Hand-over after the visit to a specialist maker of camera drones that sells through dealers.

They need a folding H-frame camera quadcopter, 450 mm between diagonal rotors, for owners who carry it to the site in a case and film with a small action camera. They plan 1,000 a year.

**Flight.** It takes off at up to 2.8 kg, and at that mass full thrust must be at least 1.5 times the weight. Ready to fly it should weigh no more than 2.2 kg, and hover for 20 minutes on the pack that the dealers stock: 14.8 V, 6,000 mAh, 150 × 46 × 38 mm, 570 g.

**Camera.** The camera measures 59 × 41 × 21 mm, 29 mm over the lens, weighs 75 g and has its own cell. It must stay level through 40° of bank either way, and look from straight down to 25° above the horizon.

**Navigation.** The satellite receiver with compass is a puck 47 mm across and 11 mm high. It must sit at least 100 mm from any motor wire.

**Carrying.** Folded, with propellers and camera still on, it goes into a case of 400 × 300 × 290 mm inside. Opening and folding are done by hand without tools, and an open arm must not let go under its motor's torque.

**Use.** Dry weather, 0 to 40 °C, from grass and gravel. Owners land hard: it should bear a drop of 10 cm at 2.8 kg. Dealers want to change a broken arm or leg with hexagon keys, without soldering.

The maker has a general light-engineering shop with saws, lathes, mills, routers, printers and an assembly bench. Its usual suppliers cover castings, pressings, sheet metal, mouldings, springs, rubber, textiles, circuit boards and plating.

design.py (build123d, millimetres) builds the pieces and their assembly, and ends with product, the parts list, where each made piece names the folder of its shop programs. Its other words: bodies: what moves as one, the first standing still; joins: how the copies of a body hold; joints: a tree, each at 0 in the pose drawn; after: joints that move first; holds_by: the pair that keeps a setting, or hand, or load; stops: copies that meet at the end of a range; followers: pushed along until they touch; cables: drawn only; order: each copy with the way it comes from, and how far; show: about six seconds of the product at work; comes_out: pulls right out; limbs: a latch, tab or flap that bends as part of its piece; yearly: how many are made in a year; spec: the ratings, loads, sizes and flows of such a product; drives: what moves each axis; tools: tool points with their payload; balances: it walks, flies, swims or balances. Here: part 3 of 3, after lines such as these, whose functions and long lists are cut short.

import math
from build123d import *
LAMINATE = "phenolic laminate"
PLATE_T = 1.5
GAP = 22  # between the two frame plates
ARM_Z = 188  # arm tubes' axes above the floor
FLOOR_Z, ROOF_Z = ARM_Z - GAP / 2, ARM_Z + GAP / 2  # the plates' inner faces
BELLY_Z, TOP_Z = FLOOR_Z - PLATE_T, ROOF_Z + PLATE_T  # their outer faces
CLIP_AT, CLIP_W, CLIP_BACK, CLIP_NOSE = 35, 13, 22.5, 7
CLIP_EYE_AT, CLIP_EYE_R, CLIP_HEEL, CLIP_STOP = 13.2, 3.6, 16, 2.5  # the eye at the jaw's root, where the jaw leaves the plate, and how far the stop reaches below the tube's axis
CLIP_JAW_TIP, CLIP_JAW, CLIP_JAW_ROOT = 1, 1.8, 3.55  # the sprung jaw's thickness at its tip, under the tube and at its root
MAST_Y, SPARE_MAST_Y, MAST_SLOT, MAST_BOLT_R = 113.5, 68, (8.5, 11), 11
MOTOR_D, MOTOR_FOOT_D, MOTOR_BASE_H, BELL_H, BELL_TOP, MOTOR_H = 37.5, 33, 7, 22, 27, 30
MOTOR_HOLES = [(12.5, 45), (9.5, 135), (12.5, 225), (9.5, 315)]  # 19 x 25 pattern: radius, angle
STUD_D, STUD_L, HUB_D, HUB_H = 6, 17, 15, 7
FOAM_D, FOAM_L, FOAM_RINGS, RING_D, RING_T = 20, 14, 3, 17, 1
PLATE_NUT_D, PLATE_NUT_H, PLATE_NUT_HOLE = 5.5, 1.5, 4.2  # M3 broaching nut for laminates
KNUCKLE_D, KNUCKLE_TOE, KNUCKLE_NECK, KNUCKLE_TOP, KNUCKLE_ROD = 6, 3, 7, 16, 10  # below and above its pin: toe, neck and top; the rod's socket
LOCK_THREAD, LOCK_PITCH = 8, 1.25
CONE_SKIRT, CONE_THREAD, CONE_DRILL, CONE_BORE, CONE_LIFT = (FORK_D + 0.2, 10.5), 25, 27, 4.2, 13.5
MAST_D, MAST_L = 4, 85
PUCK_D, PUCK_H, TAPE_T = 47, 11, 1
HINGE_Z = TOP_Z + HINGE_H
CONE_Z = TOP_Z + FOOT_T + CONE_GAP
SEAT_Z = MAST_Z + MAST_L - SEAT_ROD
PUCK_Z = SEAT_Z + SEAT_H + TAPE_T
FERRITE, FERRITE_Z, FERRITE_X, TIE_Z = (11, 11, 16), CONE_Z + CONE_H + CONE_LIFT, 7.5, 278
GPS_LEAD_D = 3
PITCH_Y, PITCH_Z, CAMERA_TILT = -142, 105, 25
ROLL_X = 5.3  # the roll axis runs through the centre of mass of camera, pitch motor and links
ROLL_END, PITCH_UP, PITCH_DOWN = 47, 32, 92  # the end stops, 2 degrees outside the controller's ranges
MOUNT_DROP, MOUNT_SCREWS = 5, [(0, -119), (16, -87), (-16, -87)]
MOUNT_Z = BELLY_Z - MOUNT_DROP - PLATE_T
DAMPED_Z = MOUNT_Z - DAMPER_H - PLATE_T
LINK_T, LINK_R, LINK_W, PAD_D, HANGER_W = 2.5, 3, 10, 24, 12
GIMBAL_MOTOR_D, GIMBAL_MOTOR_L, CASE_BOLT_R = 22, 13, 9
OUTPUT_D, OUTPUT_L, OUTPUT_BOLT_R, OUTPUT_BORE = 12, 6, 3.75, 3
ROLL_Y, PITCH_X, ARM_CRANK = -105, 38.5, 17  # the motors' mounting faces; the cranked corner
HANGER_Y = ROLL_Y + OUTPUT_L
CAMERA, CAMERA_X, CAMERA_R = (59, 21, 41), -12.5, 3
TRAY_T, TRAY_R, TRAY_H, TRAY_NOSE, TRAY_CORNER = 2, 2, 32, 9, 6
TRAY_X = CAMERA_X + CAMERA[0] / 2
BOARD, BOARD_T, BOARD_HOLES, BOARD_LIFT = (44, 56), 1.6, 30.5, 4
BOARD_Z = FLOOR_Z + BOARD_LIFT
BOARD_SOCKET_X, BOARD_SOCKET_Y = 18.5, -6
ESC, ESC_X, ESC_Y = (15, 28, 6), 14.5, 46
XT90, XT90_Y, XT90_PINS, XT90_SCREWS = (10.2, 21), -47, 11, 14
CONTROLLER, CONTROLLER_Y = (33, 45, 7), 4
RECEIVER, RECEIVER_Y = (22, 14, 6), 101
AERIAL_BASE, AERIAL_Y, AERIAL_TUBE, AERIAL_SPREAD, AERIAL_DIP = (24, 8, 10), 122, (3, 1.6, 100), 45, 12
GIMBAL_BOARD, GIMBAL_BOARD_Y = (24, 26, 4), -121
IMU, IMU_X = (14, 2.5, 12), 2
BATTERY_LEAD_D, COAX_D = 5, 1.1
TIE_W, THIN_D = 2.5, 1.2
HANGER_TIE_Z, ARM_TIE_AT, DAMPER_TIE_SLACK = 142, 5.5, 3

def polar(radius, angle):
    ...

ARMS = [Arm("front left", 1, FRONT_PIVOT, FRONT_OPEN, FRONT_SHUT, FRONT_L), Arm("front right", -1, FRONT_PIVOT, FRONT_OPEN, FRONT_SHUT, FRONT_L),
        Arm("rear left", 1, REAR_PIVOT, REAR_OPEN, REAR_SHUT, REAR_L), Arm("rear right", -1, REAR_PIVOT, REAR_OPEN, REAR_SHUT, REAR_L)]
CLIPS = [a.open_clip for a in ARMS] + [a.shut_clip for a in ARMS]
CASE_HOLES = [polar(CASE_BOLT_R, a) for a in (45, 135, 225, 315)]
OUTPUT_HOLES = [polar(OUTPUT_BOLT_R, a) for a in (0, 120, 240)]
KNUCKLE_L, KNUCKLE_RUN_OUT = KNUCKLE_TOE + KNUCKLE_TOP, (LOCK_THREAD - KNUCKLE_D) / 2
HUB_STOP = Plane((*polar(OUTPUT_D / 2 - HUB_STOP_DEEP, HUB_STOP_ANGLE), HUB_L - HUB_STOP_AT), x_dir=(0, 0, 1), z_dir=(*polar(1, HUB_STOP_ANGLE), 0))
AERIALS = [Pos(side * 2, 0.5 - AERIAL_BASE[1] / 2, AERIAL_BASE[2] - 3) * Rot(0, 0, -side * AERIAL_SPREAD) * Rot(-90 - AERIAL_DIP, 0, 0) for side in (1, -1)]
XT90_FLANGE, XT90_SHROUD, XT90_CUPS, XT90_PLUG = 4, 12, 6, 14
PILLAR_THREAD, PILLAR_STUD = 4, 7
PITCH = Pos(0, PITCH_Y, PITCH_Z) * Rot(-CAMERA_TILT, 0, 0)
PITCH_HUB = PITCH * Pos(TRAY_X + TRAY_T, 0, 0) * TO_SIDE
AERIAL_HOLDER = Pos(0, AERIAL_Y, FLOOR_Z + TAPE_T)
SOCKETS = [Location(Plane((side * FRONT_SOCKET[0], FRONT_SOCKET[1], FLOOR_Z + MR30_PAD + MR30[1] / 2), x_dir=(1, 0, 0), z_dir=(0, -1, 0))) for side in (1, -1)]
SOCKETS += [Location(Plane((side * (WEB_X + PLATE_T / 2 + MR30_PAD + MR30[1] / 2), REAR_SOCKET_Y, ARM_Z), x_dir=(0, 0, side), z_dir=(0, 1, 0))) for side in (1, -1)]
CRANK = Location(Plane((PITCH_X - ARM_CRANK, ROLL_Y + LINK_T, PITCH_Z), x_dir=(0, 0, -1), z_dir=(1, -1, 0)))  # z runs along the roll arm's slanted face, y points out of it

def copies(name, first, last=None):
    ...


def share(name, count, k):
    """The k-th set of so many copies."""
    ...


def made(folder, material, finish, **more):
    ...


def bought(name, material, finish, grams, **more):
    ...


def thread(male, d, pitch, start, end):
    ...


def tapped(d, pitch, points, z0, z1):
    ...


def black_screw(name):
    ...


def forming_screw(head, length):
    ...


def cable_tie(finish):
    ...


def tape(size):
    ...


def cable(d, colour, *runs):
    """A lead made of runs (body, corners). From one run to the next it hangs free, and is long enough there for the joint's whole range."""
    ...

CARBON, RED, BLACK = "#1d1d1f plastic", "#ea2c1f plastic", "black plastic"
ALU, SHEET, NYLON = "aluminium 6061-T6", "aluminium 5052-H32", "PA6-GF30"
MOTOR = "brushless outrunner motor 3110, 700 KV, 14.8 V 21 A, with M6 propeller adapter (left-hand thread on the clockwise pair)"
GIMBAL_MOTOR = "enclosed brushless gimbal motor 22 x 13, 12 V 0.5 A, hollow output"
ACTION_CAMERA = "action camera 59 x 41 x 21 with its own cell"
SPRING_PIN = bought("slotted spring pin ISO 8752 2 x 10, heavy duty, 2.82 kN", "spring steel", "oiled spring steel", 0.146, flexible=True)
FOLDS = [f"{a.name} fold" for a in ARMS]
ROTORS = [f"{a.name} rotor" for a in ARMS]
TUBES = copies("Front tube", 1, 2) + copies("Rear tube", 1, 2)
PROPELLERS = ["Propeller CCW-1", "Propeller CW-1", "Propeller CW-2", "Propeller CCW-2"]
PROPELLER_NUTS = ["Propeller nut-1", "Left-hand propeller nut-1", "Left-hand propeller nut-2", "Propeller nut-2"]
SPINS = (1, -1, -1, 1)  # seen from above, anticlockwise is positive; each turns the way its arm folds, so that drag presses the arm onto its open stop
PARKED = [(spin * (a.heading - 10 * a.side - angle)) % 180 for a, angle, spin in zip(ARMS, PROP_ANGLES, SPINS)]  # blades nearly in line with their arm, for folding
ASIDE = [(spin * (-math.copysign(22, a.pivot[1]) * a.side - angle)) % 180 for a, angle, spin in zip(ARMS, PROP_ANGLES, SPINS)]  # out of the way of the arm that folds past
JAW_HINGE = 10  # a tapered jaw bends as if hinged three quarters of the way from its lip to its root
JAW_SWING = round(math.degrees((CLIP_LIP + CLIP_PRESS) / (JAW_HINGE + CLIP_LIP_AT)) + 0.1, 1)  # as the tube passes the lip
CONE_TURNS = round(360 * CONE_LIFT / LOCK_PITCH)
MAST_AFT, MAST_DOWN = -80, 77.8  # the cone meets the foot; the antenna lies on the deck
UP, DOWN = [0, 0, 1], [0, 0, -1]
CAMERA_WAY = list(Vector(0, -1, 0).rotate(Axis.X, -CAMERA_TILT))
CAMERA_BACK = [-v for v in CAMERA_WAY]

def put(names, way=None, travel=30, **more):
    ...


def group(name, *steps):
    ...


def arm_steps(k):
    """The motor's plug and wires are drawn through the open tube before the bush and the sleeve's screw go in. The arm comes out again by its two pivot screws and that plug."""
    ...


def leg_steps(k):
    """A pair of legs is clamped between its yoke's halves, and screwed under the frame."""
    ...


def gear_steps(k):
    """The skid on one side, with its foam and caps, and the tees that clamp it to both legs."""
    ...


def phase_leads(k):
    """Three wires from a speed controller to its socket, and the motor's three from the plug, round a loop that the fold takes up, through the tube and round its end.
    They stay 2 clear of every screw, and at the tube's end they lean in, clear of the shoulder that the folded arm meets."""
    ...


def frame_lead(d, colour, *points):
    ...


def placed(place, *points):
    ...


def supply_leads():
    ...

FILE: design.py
def signal_leads():
    deck_z, esc_z, board_z = TOP_Z + TAPE_T + CONTROLLER[2] / 2, FLOOR_Z + TAPE_T + ESC[2], BOARD_Z + BOARD_T
    fore, aft, high = CONTROLLER_Y - CONTROLLER[1] / 2, CONTROLLER_Y + CONTROLLER[1] / 2, board_z + 11
    gimbal_y, gimbal_z = GIMBAL_BOARD_Y + GIMBAL_BOARD[1] / 2, DAMPED_Z + PLATE_T + 2 * TAPE_T + GIMBAL_BOARD[2] / 2
    radio_z, leads = FLOOR_Z + TAPE_T + RECEIVER[2] / 2, []
    for side, tube in zip((1, -1), AERIALS):  # the last 31 of each coaxial lead is the aerial
        leads.append(frame_lead(COAX_D, "grey", (side * 2, RECEIVER_Y + RECEIVER[1] / 2, radio_z), *placed(AERIAL_HOLDER * tube, (0, 0, -2), (0, 0, AERIAL_TUBE[2] - 2))))
        leads.append(frame_lead(THIN_D, "white", (side * 10, -40, esc_z), (side * 10, -40, esc_z + 5), (side * 10, -28, esc_z + 5), (side * 10, -28, deck_z), (side * 10, fore, deck_z)))
        leads.append(frame_lead(THIN_D, "white", (side * 9.5, 40, esc_z), (side * 9.5, 40, deck_z), (side * 6, aft, deck_z)))
    leads += [
        frame_lead(1.6, "red", (BOARD_SOCKET_X, BOARD_SOCKET_Y, board_z), (BOARD_SOCKET_X, BOARD_SOCKET_Y, high), (5, -17, high), (5, -29, high), (5, -29, deck_z), (5, fore, deck_z)),
        *[frame_lead(1, colour, (x, RECEIVER_Y - RECEIVER[1] / 2, radio_z), (x, 70, radio_z), (x + 5, 44, radio_z + 8), (x + 5, 44, deck_z), (x, aft + 4, deck_z), (x, aft, deck_z))
          for x, colour in ((-1.1, "black"), (0, "red"), (1.1, "white"))],
        frame_lead(1.6, "red", (-BOARD_SOCKET_X, BOARD_SOCKET_Y, board_z), (-BOARD_SOCKET_X, BOARD_SOCKET_Y, high), (-1, -24, high), (-1, -90, high), (-1, -91, gimbal_z + 1), (-4, gimbal_y, gimbal_z)),
        frame_lead(THIN_D, "black", (-5, fore, deck_z), (-5, -30, deck_z), (-5, -30, ROOF_Z - 3), (-2, -80, ROOF_Z - 3), (-1.5, -98, ROOF_Z - 3), (-1.5, -98, MOUNT_Z + 5), (-6.5, -100, gimbal_z), (-8, gimbal_y, gimbal_z)),
        cable(GPS_LEAD_D, "white", ("mast", [(3.6, MAST_Y - 18, PUCK_Z), (3.6, MAST_Y - 18, SEAT_Z + 11), (3.6, MAST_Y, TIE_Z + 6), (3.6, MAST_Y, TIE_Z - 2), (FERRITE_X, MAST_Y, FERRITE_Z + FERRITE[2] + 2), (FERRITE_X, MAST_Y, FERRITE_Z - 1)]),
              ("frame", [(-3, MAST_Y - 13, CONE_Z + 26), (-15, MAST_Y - 18, CONE_Z + 14), (-11, MAST_Y - 31, deck_z), (-12, aft, deck_z)])),
    ]
    return leads


def gimbal_leads():
    """They come down the hanger and cross the roll joint along its axis, where they only twist. The sensor's lead crosses the pitch joint from the middle of its swing."""
    socket_y, socket_z = GIMBAL_BOARD_Y + GIMBAL_BOARD[1] / 2, DAMPED_Z + PLATE_T + 2 * TAPE_T + GIMBAL_BOARD[2] / 2
    back, lie, turn_y = HANGER_Y + LINK_T, THIN_D / 2, HANGER_Y + LINK_T + 5
    crank, side, sensor_y = ARM_CRANK * math.sqrt(2), PITCH_X + lie, CAMERA[1] / 2 + TRAY_T + IMU[1] / 2

    def down_hanger(socket, lane):
        x = ROLL_X + lane
        return "frame", [(socket, socket_y, socket_z), (x, back + lie, socket_z), (x, back + lie, HANGER_TIE_Z - 5), (x, turn_y + 13, PITCH_Z + 12), (x, turn_y + 13, PITCH_Z), (x, turn_y + 8.5, PITCH_Z)]

    def behind_axis(*points):
        return [(ROLL_X + x, y, PITCH_Z + high) for x, y, high in points]

    def along_crank(lane, high):
        return [*behind_axis((lane, turn_y + 4.5, high), (lane, turn_y, high), (11, turn_y, high)), *placed(CRANK, (-high, lie, 1), (-high, lie, ARM_TIE_AT + 4))]

    return [
        cable(THIN_D, "black", down_hanger(0, -1.3), ("roll", behind_axis((-1.3, turn_y + 4.5, 0), (-1.3, turn_y, 0), (-15.5, turn_y, 0), (-15.5, ROLL_Y - 3, 0), (-GIMBAL_MOTOR_D / 2, ROLL_Y - 3, 0)))),
        cable(THIN_D, "black", down_hanger(8, 1.3), ("roll", [*along_crank(1.3, -0.7), *placed(CRANK, (0.7, lie + 0.3, crank + 0.6)), (side + 0.6, PITCH_Y + GIMBAL_MOTOR_D / 2, PITCH_Z - 0.7)])),
        cable(1, "black", down_hanger(4, 0), ("roll", [*along_crank(0, 0.7), *placed(CRANK, (-7.5, lie + 0.6, ARM_TIE_AT + 9)), (31, PITCH_Y + 17, PITCH_Z + 10), (29, PITCH_Y + 14.5, PITCH_Z + 10)]),
              ("camera", placed(PITCH, (TRAY_X + TRAY_T + 1, sensor_y, 0), (IMU_X + IMU[0] / 2, sensor_y, 0)))),
    ]


product = {
    "name": "Folding carbon H-frame camera quadcopter, 450 mm",
    "yearly": 1000,
    "pieces": {
        "Lower plate": made("lower_plate", LAMINATE, CARBON),
        "Upper plate": made("upper_plate", LAMINATE, CARBON),
        "Deck": made("deck", LAMINATE, CARBON),
        "Battery plate": made("battery_plate", LAMINATE, CARBON),
        "Web": made("web", LAMINATE, CARBON),
        "Motor plate": made("motor_plate", LAMINATE, CARBON),
        "Gimbal mount": made("gimbal_mount", LAMINATE, CARBON),
        "Damped plate": made("damped_plate", LAMINATE, CARBON),
        "Front tube": made("front_tube", LAMINATE, CARBON),
        "Rear tube": made("rear_tube", LAMINATE, CARBON),
        "Leg": made("leg", "pultruded glass-epoxy", CARBON),
        "Skid": made("skid", LAMINATE, CARBON),
        "Mast": made("mast", LAMINATE, CARBON),
        "Arm clip": made("arm_clip", NYLON, RED),
        "Root sleeve": made("root_sleeve", NYLON, RED),
        "Clamp saddle": made("clamp_saddle", NYLON, RED),
        "Clamp cap": made("clamp_cap", NYLON, RED),
        "Leg yoke": made("leg_yoke", NYLON, BLACK),
        "Skid tee": made("skid_tee", NYLON, BLACK),
        "Skid cap": made("skid_cap", "ASA", "#e5401f plastic"),
        "Skid ring": made("skid_ring", "ASA", "#f09a1e plastic"),
        "Skid foam": made("skid_foam", "foam", "black foam"),
        "Battery pad": made("battery_pad", "rubber", "black rubber"),
        "Frame post": made("frame_post", ALU, "red anodised"),
        "Deck post": made("deck_post", ALU, "red anodised"),
        "Battery post": made("battery_post", ALU, "black anodised"),
        "Pivot bush": made("pivot_bush", ALU, "aluminium"),
        "Propeller nut": made("prop_nut", ALU, "black anodised"),
        "Left-hand propeller nut": made("left_hand_prop_nut", ALU, "black anodised"),
        "Mast foot": made("mast_foot", ALU, "black anodised"),
        "Mast knuckle": made("mast_knuckle", ALU, "black anodised", threads=[thread(True, LOCK_THREAD, LOCK_PITCH, (0, 0, KNUCKLE_TOE + KNUCKLE_NECK), (0, 0, KNUCKLE_L))]),
        "Mast cone": made("mast_cone", ALU, "black anodised", threads=tapped(LOCK_THREAD, LOCK_PITCH, [(0, 0)], CONE_SKIRT[1], CONE_THREAD)),
        "Antenna seat": made("antenna_seat", ALU, "aluminium"),
        "Pitch hub": made("pitch_hub", ALU, "black anodised"),
        "Hanger": made("hanger", SHEET, "black anodised"),
        "Roll arm": made("roll_arm", SHEET, "black anodised"),
        "Camera tray": made("camera_tray", SHEET, "black anodised"),
        "Camera strap": made("camera_strap", ALU, "black anodised"),
        "Power board": made("power_board", "FR4", "black plastic"),
        "Motor base": bought(MOTOR, "aluminium", "black anodised", 12, threads=tapped(3, 0.5, [polar(*hole) for hole in MOTOR_HOLES], 0, 5)),
        "Motor stator": bought(MOTOR, "copper on silicon steel", "copper", 36),
        "Motor bearing": bought(MOTOR, "steel", "steel", 1),
        "Motor bell": bought(MOTOR, "aluminium and steel", "black anodised", 38, threads=[thread(True, STUD_D, 1, (0, 0, MOTOR_H + HUB_H - 2), (0, 0, MOTOR_H + STUD_L))]),  # left-hand on the clockwise pair
        "Propeller CW": bought("carbon propeller 10 x 4.7, clockwise, bore 6", "carbon fibre", "#2b2c2e plastic", 12),
        "Propeller CCW": bought("carbon propeller 10 x 4.7, anticlockwise, bore 6", "carbon fibre", "#2b2c2e plastic", 12),
        "Gimbal motor case": bought(GIMBAL_MOTOR, "aluminium", "black anodised", 17, threads=tapped(2, 0.4, CASE_HOLES, 0, 4.2)),
        "Gimbal motor rotor": bought(GIMBAL_MOTOR, "steel", "black anodised", 9, threads=tapped(2, 0.4, OUTPUT_HOLES, -OUTPUT_L, 5.5 - OUTPUT_L)),
        "Damper": bought("rubber gimbal damper ball 17.5, for 9 mm holes", "rubber", "black rubber", 2),
        "Camera body": bought(ACTION_CAMERA, "PC", "#c4c5c4 plastic", 65),
        "Camera lens": bought(ACTION_CAMERA, "PC", BLACK, 8),
        "Camera display": bought(ACTION_CAMERA, "glass", "#30352c plastic", 1),
        "Satellite antenna": bought("satellite receiver and compass puck, 5 V 0.1 A", "ABS", "white plastic", 22),
        "Ferrite": bought("clip-on ferrite for 3 mm cable", "ferrite in nylon", "white plastic", 6),
        "Ferrite tie": cable_tie("white plastic"),
        "Mast tie": cable_tie(BLACK),
        "Hanger tie": cable_tie(BLACK),
        "Arm tie": cable_tie(BLACK),
        "Damper tie": cable_tie(BLACK),
        "Motor socket": bought("MR30 three-pole socket, 30 A", "PA6", BLACK, 1.3),
        "Motor plug": bought("MR30 three-pole plug, 30 A", "PA6", BLACK, 1.3),
        "Aerial holder": bought("V holder with two 3 mm tubes for 2.4 GHz aerials", "PA6", BLACK, 3),
        "Flight controller": bought("flight controller with gyroscopes, accelerometers and barometer, 5 V 0.3 A", "ABS", "dark grey plastic", 20),
        "Receiver": bought("radio receiver 2.4 GHz with two coaxial aerials, 5 V 0.05 A", "ABS", BLACK, 5),

        "Gimbal controller": bought("two-axis brushless gimbal controller, 7 to 17 V 1 A", "ABS", BLACK, 10),
        "Gimbal sensor": bought("inertial sensor board for the gimbal, 3.3 V", "FR4", BLACK, 1),
        "Speed controller": bought("brushless speed controller 30 A, 14.8 V, sleeved", "FR4", BLACK, 14),
        "Battery": bought("lithium polymer pack 4S 14.8 V 6000 mAh 25C, with balance lead", "lithium polymer", "dark grey plastic", 570),
        "Battery strap": bought("hook-and-loop battery strap 16 x 250", "fabric", "black fabric", 4, flexible=True),
        "Power socket": bought("XT90 panel socket, 90 A", "PA6", "yellow plastic", 9, threads=tapped(2.5, 0.45, [(0, -XT90_SCREWS), (0, XT90_SCREWS)], 0, XT90_FLANGE)),
        "Power plug": bought("XT90 plug, 90 A", "PA6", "yellow plastic", 8),
        "Strap cushion": bought("self-adhesive foam strip 6 x 3, cut to 34", "foam", "black foam", 0.1),
        "Antenna tape": tape("28 x 1"),
        "Gimbal tape": tape("14 x 20 x 2"),
        "Socket pad": tape("10 x 8 x 3"),
        "Aerial tape": tape("24 x 8 x 1"),
        "Controller tape": tape("10 x 24 x 1"),
        "Flight controller tape": tape("29 x 39 x 1"),
        "Receiver tape": tape("20 x 12 x 1"),
        "Board spacer": bought("round spacer M3 x 4, bore 3.2, outside 6, nylon", "pa6", "natural white nylon", 0.09),
        "Mount spacer": bought("aluminium round spacer M3 x 5, plain, outside 6", "aluminium", "black anodised", 0.3),
        "Mount pillar": bought("hexagon steel pillar M3 x 5, tapped at one end, with a stud of 7", "steel", "zinc steel", 1.1,
                               threads=[*tapped(3, 0.5, [(0, 0)], 0, PILLAR_THREAD), thread(True, 3, 0.5, (0, 0, MOUNT_DROP), (0, 0, MOUNT_DROP + PILLAR_STUD))]),
        "Mast pin": SPRING_PIN,
        "Stop pin": SPRING_PIN,
        "Leg screw": forming_screw("button head", 10),
        "Tee screw": forming_screw("button head", 10),
        "Clip screw": forming_screw("socket cap", 8),
        "Clamp screw": forming_screw("button head", 20),  # low heads, which the neighbouring motor clears when the arms are folded
        "Plate nut": bought("knurled broaching nut M3 for laminates, hole 4.2", "steel", "zinc steel", 0.3, threads=tapped(3, 0.5, [(0, 0)], 0.1 - PLATE_T, PLATE_NUT_H)),
        # Screws that go into metal without a nylon-insert nut are set with medium thread locker, which is not listed as a join
        "Yoke screw": black_screw("ISO7380 M3x16"),
        "Battery screw": black_screw("ISO7380 M3x6"),
        "Post screw": black_screw("ISO7380 M3x6"),
        "Motor screw": black_screw("ISO7380 M3x6"),
        "Pillar screw": black_screw("ISO7380 M3x5"),
        "Mount screw": black_screw("ISO7380 M3x10"),
        "Board screw": black_screw("ISO7380 M3x12"),
        "Hanger screw": black_screw("ISO7380 M2.5x4"),
        "Socket screw": black_screw("ISO7380 M2.5x5"),
        "Pivot screw": black_screw("ISO4762 M2.5x6"),
        "Mast screw": black_screw("ISO7380 M2.5x8"),
        "Seat screw": {"bought": "ISO4026 M2.5x3", "finish": "stainless steel"},
        "Sleeve screw": black_screw("ISO4762 M2.5x22"),
        "Case screw": black_screw("ISO4762 M2x6"),
        "Output screw": black_screw("ISO4762 M2x6"),
        "Strap screw": black_screw("ISO4762 M2x6"),
        "Hub screw": black_screw("ISO10642 M2x20"),
        "Sleeve nut": {"bought": "ISO10511 M2.5"},
        "Mast nut": {"bought": "ISO10511 M2.5"},
        "Lock nut": {"bought": "ISO10511 M3"},
    },
    "bodies": {
        "frame": ["Lower plate-1"],
        **{f"{a.name} arm": [TUBES[k], *share("Root sleeve", 2, k), f"Sleeve screw-{k + 1}", f"Sleeve nut-{k + 1}", *share("Clamp saddle", 2, k), *share("Clamp cap", 2, k), *share("Clamp screw", 4, k),
                             f"Motor plate-{k + 1}", f"Motor base-{k + 1}", f"Motor stator-{k + 1}", *share("Motor bearing", 2, k), *share("Motor screw", 4, k)] for k, a in enumerate(ARMS)},
        **{f"{a.name} propeller": [f"Motor bell-{k + 1}", PROPELLERS[k], PROPELLER_NUTS[k]] for k, a in enumerate(ARMS)},
        "mast": ["Mast knuckle-1", "Mast-1", "Antenna seat-1", "Seat screw-1", "Antenna tape-1", "Satellite antenna-1", "Ferrite-1", "Ferrite tie-1", "Mast tie-1"],
        "cone": ["Mast cone-1"],
        "roll": ["Roll arm-1", "Arm tie-1", *copies("Stop pin", 1, 4), *copies("Gimbal motor case", 1, 2), *copies("Case screw", 1, 8)],
        "camera": ["Camera tray-1", "Gimbal motor rotor-2", "Pitch hub-1", "Stop pin-5", *copies("Hub screw", 1, 3), "Gimbal sensor-1", "Camera body-1", "Camera lens-1", "Camera display-1", "Camera strap-1", "Strap cushion-1", *copies("Strap screw", 1, 2)],
    },
    "joins": [
        *[[f"Leg-{k + 1}", half, "clamp"] for k in range(4) for half in share("Leg yoke", 2, k // 2)],
        *[[tube, half, "clamp"] for k in range(4) for half in share("Skid tee", 2, k) for tube in (f"Leg-{k + 1}", f"Skid-{k % 2 + 1}")],
        *[[name, f"Skid-{k // 2 + 1}", "glue"] for k in range(4) for name in [f"Skid cap-{k + 1}", *share("Skid ring", FOAM_RINGS + 1, k)]],
        ["Mast-1", "Mast knuckle-1", "glue"], ["Mast pin-1", "Mast foot-1", "press"],
        *[[pin, "Roll arm-1", "press"] for pin in copies("Stop pin", 1, 4)], ["Stop pin-5", "Pitch hub-1", "press"],
        ["Antenna tape-1", "Antenna seat-1", "glue"], ["Antenna tape-1", "Satellite antenna-1", "glue"],
        ["Mast tie-1", "Mast-1", "tie"], ["Ferrite tie-1", "Mast-1", "tie"], ["Ferrite tie-1", "Ferrite-1", "tie"], ["Hanger tie-1", "Hanger-1", "tie"], ["Arm tie-1", "Roll arm-1", "tie"],
        *[[nut, "Lower plate-1", "press"] for nut in copies("Plate nut", 1, 6)],
        *[[f"Socket pad-{k}", other, "glue"] for k, wall in enumerate(("Lower plate-1", "Lower plate-1", "Web-1", "Web-2"), 1) for other in (wall, f"Motor socket-{k}")], ["Strap cushion-1", "Camera strap-1", "glue"],
        *[[damper, plate, "snap"] for damper in copies("Damper", 1, 4) for plate in ("Gimbal mount-1", "Damped plate-1")],
        *[[f"Damper tie-{k}", f"Damper-{k + 2}", "tie"] for k in (1, 2)],
        *[["Gimbal tape-1", other, "glue"] for other in ("Damped plate-1", "Gimbal controller-1")], ["Gimbal sensor-1", "Camera tray-1", "glue"],
        *[[f"Controller tape-{k}", other, "glue"] for k in range(1, 5) for other in ("Lower plate-1", f"Speed controller-{k}")],
        *[[f"{name} tape-1", other, "glue"] for name, unit, plate in (("Flight controller", "Flight controller-1", "Upper plate-1"), ("Receiver", "Receiver-1", "Lower plate-1"), ("Aerial", "Aerial holder-1", "Lower plate-1")) for other in (plate, unit)],
        *[[f"Battery pad-{k}", "Battery plate-1", "glue"] for k in (1, 2)],
        *[[f"Battery strap-{k}", other, "tie"] for k in (1, 2) for other in ("Battery-1", "Battery plate-1")],  # they close by hook and loop
        ["Power plug-1", "Power socket-1", "press"], *[[f"Motor plug-{k}", f"Motor socket-{k}", "press"] for k in range(1, 5)],  # held by their sprung contacts, and pulled by hand
        ["Camera lens-1", "Camera body-1", "glue"], ["Camera display-1", "Camera body-1", "glue"],  # parts of one bought camera, fixed by its maker
    ],
    "joints": [
        *[{"name": FOLDS[k], "type": "hinge", "on": "frame", "moves": f"{a.name} arm", "at": a.point(0), "axis": [0, 0, a.sense], "range": [0, a.swing],
           "after": {ROTORS[k]: PARKED[k], ROTORS[(k + 2) % 4]: ASIDE[(k + 2) % 4]}, "holds_by": [f"Arm clip-{k + 1}", TUBES[k]]} for k, a in enumerate(ARMS)],
        *[{"name": ROTORS[k], "type": "hinge", "on": f"{a.name} arm", "moves": f"{a.name} propeller", "at": tuple(a.motor.position), "axis": [0, 0, SPINS[k]]} for k, a in enumerate(ARMS)],
        {"name": "gimbal roll", "type": "hinge", "on": "frame", "moves": "roll", "at": [ROLL_X, ROLL_Y, PITCH_Z], "axis": [0, 1, 0], "range": [-ROLL_END, ROLL_END]},
        {"name": "gimbal pitch", "type": "hinge", "on": "roll", "moves": "camera", "at": [PITCH_X, PITCH_Y, PITCH_Z], "axis": [-1, 0, 0], "range": [-PITCH_DOWN - CAMERA_TILT, PITCH_UP - CAMERA_TILT]},
        {"name": "mast fold", "type": "hinge", "on": "frame", "moves": "mast", "at": [0, MAST_Y, HINGE_Z], "axis": [1, 0, 0], "range": [MAST_AFT, MAST_DOWN],
         "after": {"mast lock": CONE_TURNS}, "holds_by": ["Mast cone-1", "Mast foot-1"]},
        {"name": "mast lock", "type": "screw", "on": "mast", "moves": "cone", "at": [0, MAST_Y, CONE_Z], "axis": UP, "pitch": LOCK_PITCH, "range": [0, CONE_TURNS], "comes_out": True},
    ],
    "stops": [*[{"joint": FOLDS[k], "at": at, "between": [TUBES[k], f"Arm clip-{n}"]} for k, a in enumerate(ARMS) for at, n in ((0, k + 1), (a.swing, k + 5))],
              {"joint": "gimbal roll", "at": ROLL_END, "between": ["Stop pin-1", "Hanger-1"]}, {"joint": "gimbal roll", "at": -ROLL_END, "between": ["Stop pin-2", "Hanger-1"]},
              {"joint": "gimbal pitch", "at": -PITCH_DOWN - CAMERA_TILT, "between": ["Stop pin-5", "Stop pin-3"]}, {"joint": "gimbal pitch", "at": PITCH_UP - CAMERA_TILT, "between": ["Stop pin-5", "Stop pin-4"]},
              {"joint": "mast fold", "at": MAST_DOWN, "between": ["Satellite antenna-1", "Deck-1"]}, {"joint": "mast fold", "at": MAST_AFT, "between": ["Mast cone-1", "Mast foot-1"]}],
    # The jaws bend along their length
    "limbs": [{"name": f"jaw {n}", "of": f"Arm clip-{n}", "box": [[-CLIP_W, -CLIP_NOSE - 1, -GAP / 2], [CLIP_W, JAW_HINGE, -2 * CLIP_STOP]],
               "at": tuple((place * Pos(0, JAW_HINGE, ARM_Z - GAP / 2 + CLIP_JAW)).position), "axis": tuple(place.x_axis.direction), "range": [0, JAW_SWING]} for n, place in enumerate(CLIPS, 1)],
    "followers": [{"joint": f"jaw {n + 1}", "between": [f"jaw {n + 1}", TUBES[n % 4]], "toward": -1} for n in range(8)],
    "drives": [
        # 700 rpm/V gives 0.0136 N m/A: 15 A rated, 21 A peak, and 10,360 rpm unloaded at 14.8 V.
        # The propeller takes 0.2 N m at 8,600 rpm and lifts 12 N; the craft hovers at 5,200 rpm.
        *[{"joint": ROTORS[k], "by": [f"Motor stator-{k + 1}", f"Motor bell-{k + 1}"], "rated": 0.2, "peak": 0.28, "speed": 62000} for k in range(4)],
        {"joint": "gimbal roll", "by": ["Gimbal motor case-1", "Gimbal motor rotor-1"], "rated": 0.025, "peak": 0.04, "speed": 100},
        {"joint": "gimbal pitch", "by": ["Gimbal motor case-2", "Gimbal motor rotor-2"], "rated": 0.025, "peak": 0.04, "speed": 100},
    ],
    "tools": [{"on": "Camera tray-1", "at": [CAMERA_X, PITCH_Y, PITCH_Z], "payload_kg": 0.075},
              {"on": "Lower plate-1", "at": [0, 0, BELLY_Z], "payload_kg": 0.85}],  # up to the take-off mass of 2.8 kg
    "balances": True,  # it flies
    # 14.8 V (16.8 charged), 60 A at the motors' rating and 86 A at their peak: 150 A battery, XT90 plug and socket, 10 AWG pair, and the power board's planes, laid out for 90 A.
    #   As on all such craft no fuse lies in the motors' supply, since its opening would drop the craft. Pulling the plug isolates the craft; the radio disarms the motors.
    #   The pack is charged off the craft, through its balance lead. Board, socket and speed controllers are soldered together on the bench.
    #   16 AWG pairs, 21 A each at the peak: board to the four 30 A speed controllers; three 18 AWG phase wires from each, by a 30 A MR30 socket and plug, through its arm to its motor.
    #   Pair with a 1.5 A fuse: board to the gimbal controller, which drives the roll and pitch motors and reads the sensor on the tray, by one lead each.
    # 5 V, 0.5 A: the board's step-down converter to the flight controller, with a third core for an eleventh of the pack's voltage, by which it lands before the cells are flat.
    #   It feeds and reads the receiver and the satellite antenna, and sends one signal lead to each speed controller and to the gimbal controller.
    #   The receiver's two coaxial aerials end at right angles to each other in the tubes behind the tail, 30 or more from any carbon.
    # The camera runs on its own cell and records on its own card. Most leads of several cores are drawn as one, and their small plugs are not drawn
    "cables": [*supply_leads(), *[lead for k in range(4) for lead in phase_leads(k)], *signal_leads(), *gimbal_leads()],
    "order": [
        put("Lower plate-1"), put(copies("Plate nut", 1, 6), UP),
        put(copies("Frame post", 1, 4), UP), put(copies("Post screw", 1, 4), DOWN),
        put(copies("Battery post", 1, 6), DOWN), put(copies("Battery screw", 1, 2), UP),
        put(copies("Board spacer", 1, 4), UP), put("Power board-1", UP), put(copies("Board screw", 1, 4), UP),
        put("Power socket-1", UP), put(copies("Socket screw", 1, 2), DOWN),
        put(copies("Controller tape", 1, 4), UP), put(copies("Speed controller", 1, 4), UP),
        put(copies("Web", 1, 2), [0, 1, 0], 45),
        put(["Receiver tape-1", "Aerial tape-1"], UP), put(["Receiver-1", "Aerial holder-1"], UP),
        *[put(f"{piece}-{k}", place.y_axis.direction, 10) for piece in ("Socket pad", "Motor socket") for k, place in enumerate(SOCKETS, 1)],
        *[step for k in range(4) for step in arm_steps(k)],
        put(copies("Pivot screw", 1, 4), DOWN), *[put(f"Motor plug-{k}", place.z_axis.direction, 12) for k, place in enumerate(SOCKETS, 1)],
        group("mast foot", put("Mast foot-1"), put("Mast knuckle-1", UP), put("Mast pin-1", [1, 0, 0])),
        group("roof", put("Upper plate-1"), put(copies("Deck post", 1, 4), UP), put(copies("Post screw", 9, 12), DOWN),
              put(copies("Arm clip", 5, 8), DOWN), put(copies("Clip screw", 17, 24), UP),
              put("@mast foot", UP), put(copies("Mast screw", 1, 4), UP), put(copies("Mast nut", 1, 4), DOWN)),
        put("@roof", UP, 70),
        put(copies("Clip screw", 9, 16), UP), put(copies("Pivot screw", 5, 8), UP), put(copies("Post screw", 5, 8), UP), put(copies("Clip screw", 1, 8), DOWN),
        put("Flight controller tape-1", UP), put("Flight controller-1", UP), put("Deck-1", UP), put(copies("Post screw", 13, 16), UP),
        put("Mast-1", UP), put("Mast cone-1", UP, MAST_L + 25),
        group("antenna", put("Antenna seat-1"), put("Antenna tape-1", UP), put("Satellite antenna-1", UP)),
        put("@antenna", UP), put("Seat screw-1", [0, 1, 0]), put("Ferrite-1", [1, 0, 0]), put(["Ferrite tie-1", "Mast tie-1"], in_place="tied"),
        *leg_steps(0), *leg_steps(1), *gear_steps(0), *gear_steps(1),
        put("Battery plate-1", DOWN), put(copies("Battery screw", 3, 8), DOWN), put(copies("Battery pad", 1, 2), DOWN),
        # The gimbal is buttoned to its mount and wired on the bench. It comes off by two screws from below and a nut in the open nose.
        group("gimbal", put("Roll arm-1"), put(copies("Stop pin", 1, 2), [0, 1, 0]), put(copies("Stop pin", 3, 4), [1, 0, 0]),
              put(["Gimbal motor case-1", "Gimbal motor rotor-1"], [0, -1, 0], 50), put(copies("Case screw", 1, 4), [0, 1, 0]),
              put(["Gimbal motor case-2", "Gimbal motor rotor-2"], [1, 0, 0]), put(copies("Case screw", 5, 8), [-1, 0, 0], 12),
              put("Hanger-1", [0, 1, 0], 40), put(copies("Output screw", 1, 3), [0, 1, 0]),
              put("Damped plate-1", UP), put(copies("Hanger screw", 1, 2), UP), put("Gimbal tape-1", UP), put("Gimbal controller-1", UP),
              group("hub", put("Pitch hub-1"), put("Stop pin-5", (PITCH_HUB * HUB_STOP.location).z_axis.direction)),
              put("@hub", [-1, 0, 0], 15), put("Camera tray-1", [0, -1, 0], 60), put(copies("Hub screw", 1, 3), [-1, 0, 0], 45), put("Gimbal sensor-1", [-1, 0, 0], 40),
              put(["Camera body-1", "Camera lens-1", "Camera display-1"], [-1, 0, 0], 70),
              group("strap", put("Camera strap-1"), put("Strap cushion-1", CAMERA_BACK)), put("@strap", CAMERA_WAY), put(copies("Strap screw", 1, 2), CAMERA_BACK, 8),
              put(["Hanger tie-1", "Arm tie-1"], in_place="tied"), put(copies("Damper", 1, 4), UP),
              group("mount", put("Gimbal mount-1"), put("Mount pillar-1", UP), put("Pillar screw-1", DOWN)), put("@mount", UP), put(copies("Damper tie", 1, 2), in_place="tied")),
        put("@gimbal", DOWN), put("Lock nut-1", path=[[0, 0, 8], [0, -25, 0]]), put(copies("Mount spacer", 1, 2), [0, 1, 0], 8), put(copies("Mount screw", 1, 2), DOWN),
        put("Battery-1", DOWN, 50), put(copies("Battery strap", 1, 2), in_place="tied"), put("Power plug-1", DOWN),
        put(PROPELLERS, UP), put(PROPELLER_NUTS, UP),
    ],
    "show": [
        {"move": {**dict.fromkeys(ROTORS, 720), "gimbal pitch": -CAMERA_TILT - 90}, "seconds": 1.2, "steady": True},
        {"move": {**dict.fromkeys(ROTORS, 1260), "gimbal pitch": -CAMERA_TILT, "gimbal roll": 30}, "seconds": 0.9, "steady": True},
        {"move": {**dict.fromkeys(ROTORS, 1800), "gimbal roll": -30}, "seconds": 0.9, "steady": True},
        {"move": {**{rotor: 1980 + rest for rotor, rest in zip(ROTORS, PARKED[:2] + ASIDE[2:])}, "gimbal roll": 0}, "seconds": 0.8},
        {"move": {FOLDS[k]: ARMS[k].swing for k in (0, 1)}, "seconds": 1.1},
        {"move": {ROTORS[k]: 1980 + PARKED[k] + ARMS[k].swing for k in (2, 3)}, "seconds": 0.4},
        {"move": {**{FOLDS[k]: ARMS[k].swing for k in (2, 3)}, **{ROTORS[k]: 1980 + PARKED[k] for k in (2, 3)}, "mast lock": CONE_TURNS}, "seconds": 1.1},
        {"move": {"mast fold": MAST_DOWN}, "seconds": 0.7},
    ],
    "spec": {"grams": 1950, "volts": 14.8, "watts": 210, "run_hours": 0.33,
             "loads": [{"on": f"Motor plate-{k + 1}", "newtons": 12, "way": UP, "at": tuple(a.motor.position)} for k, a in enumerate(ARMS)]},
}
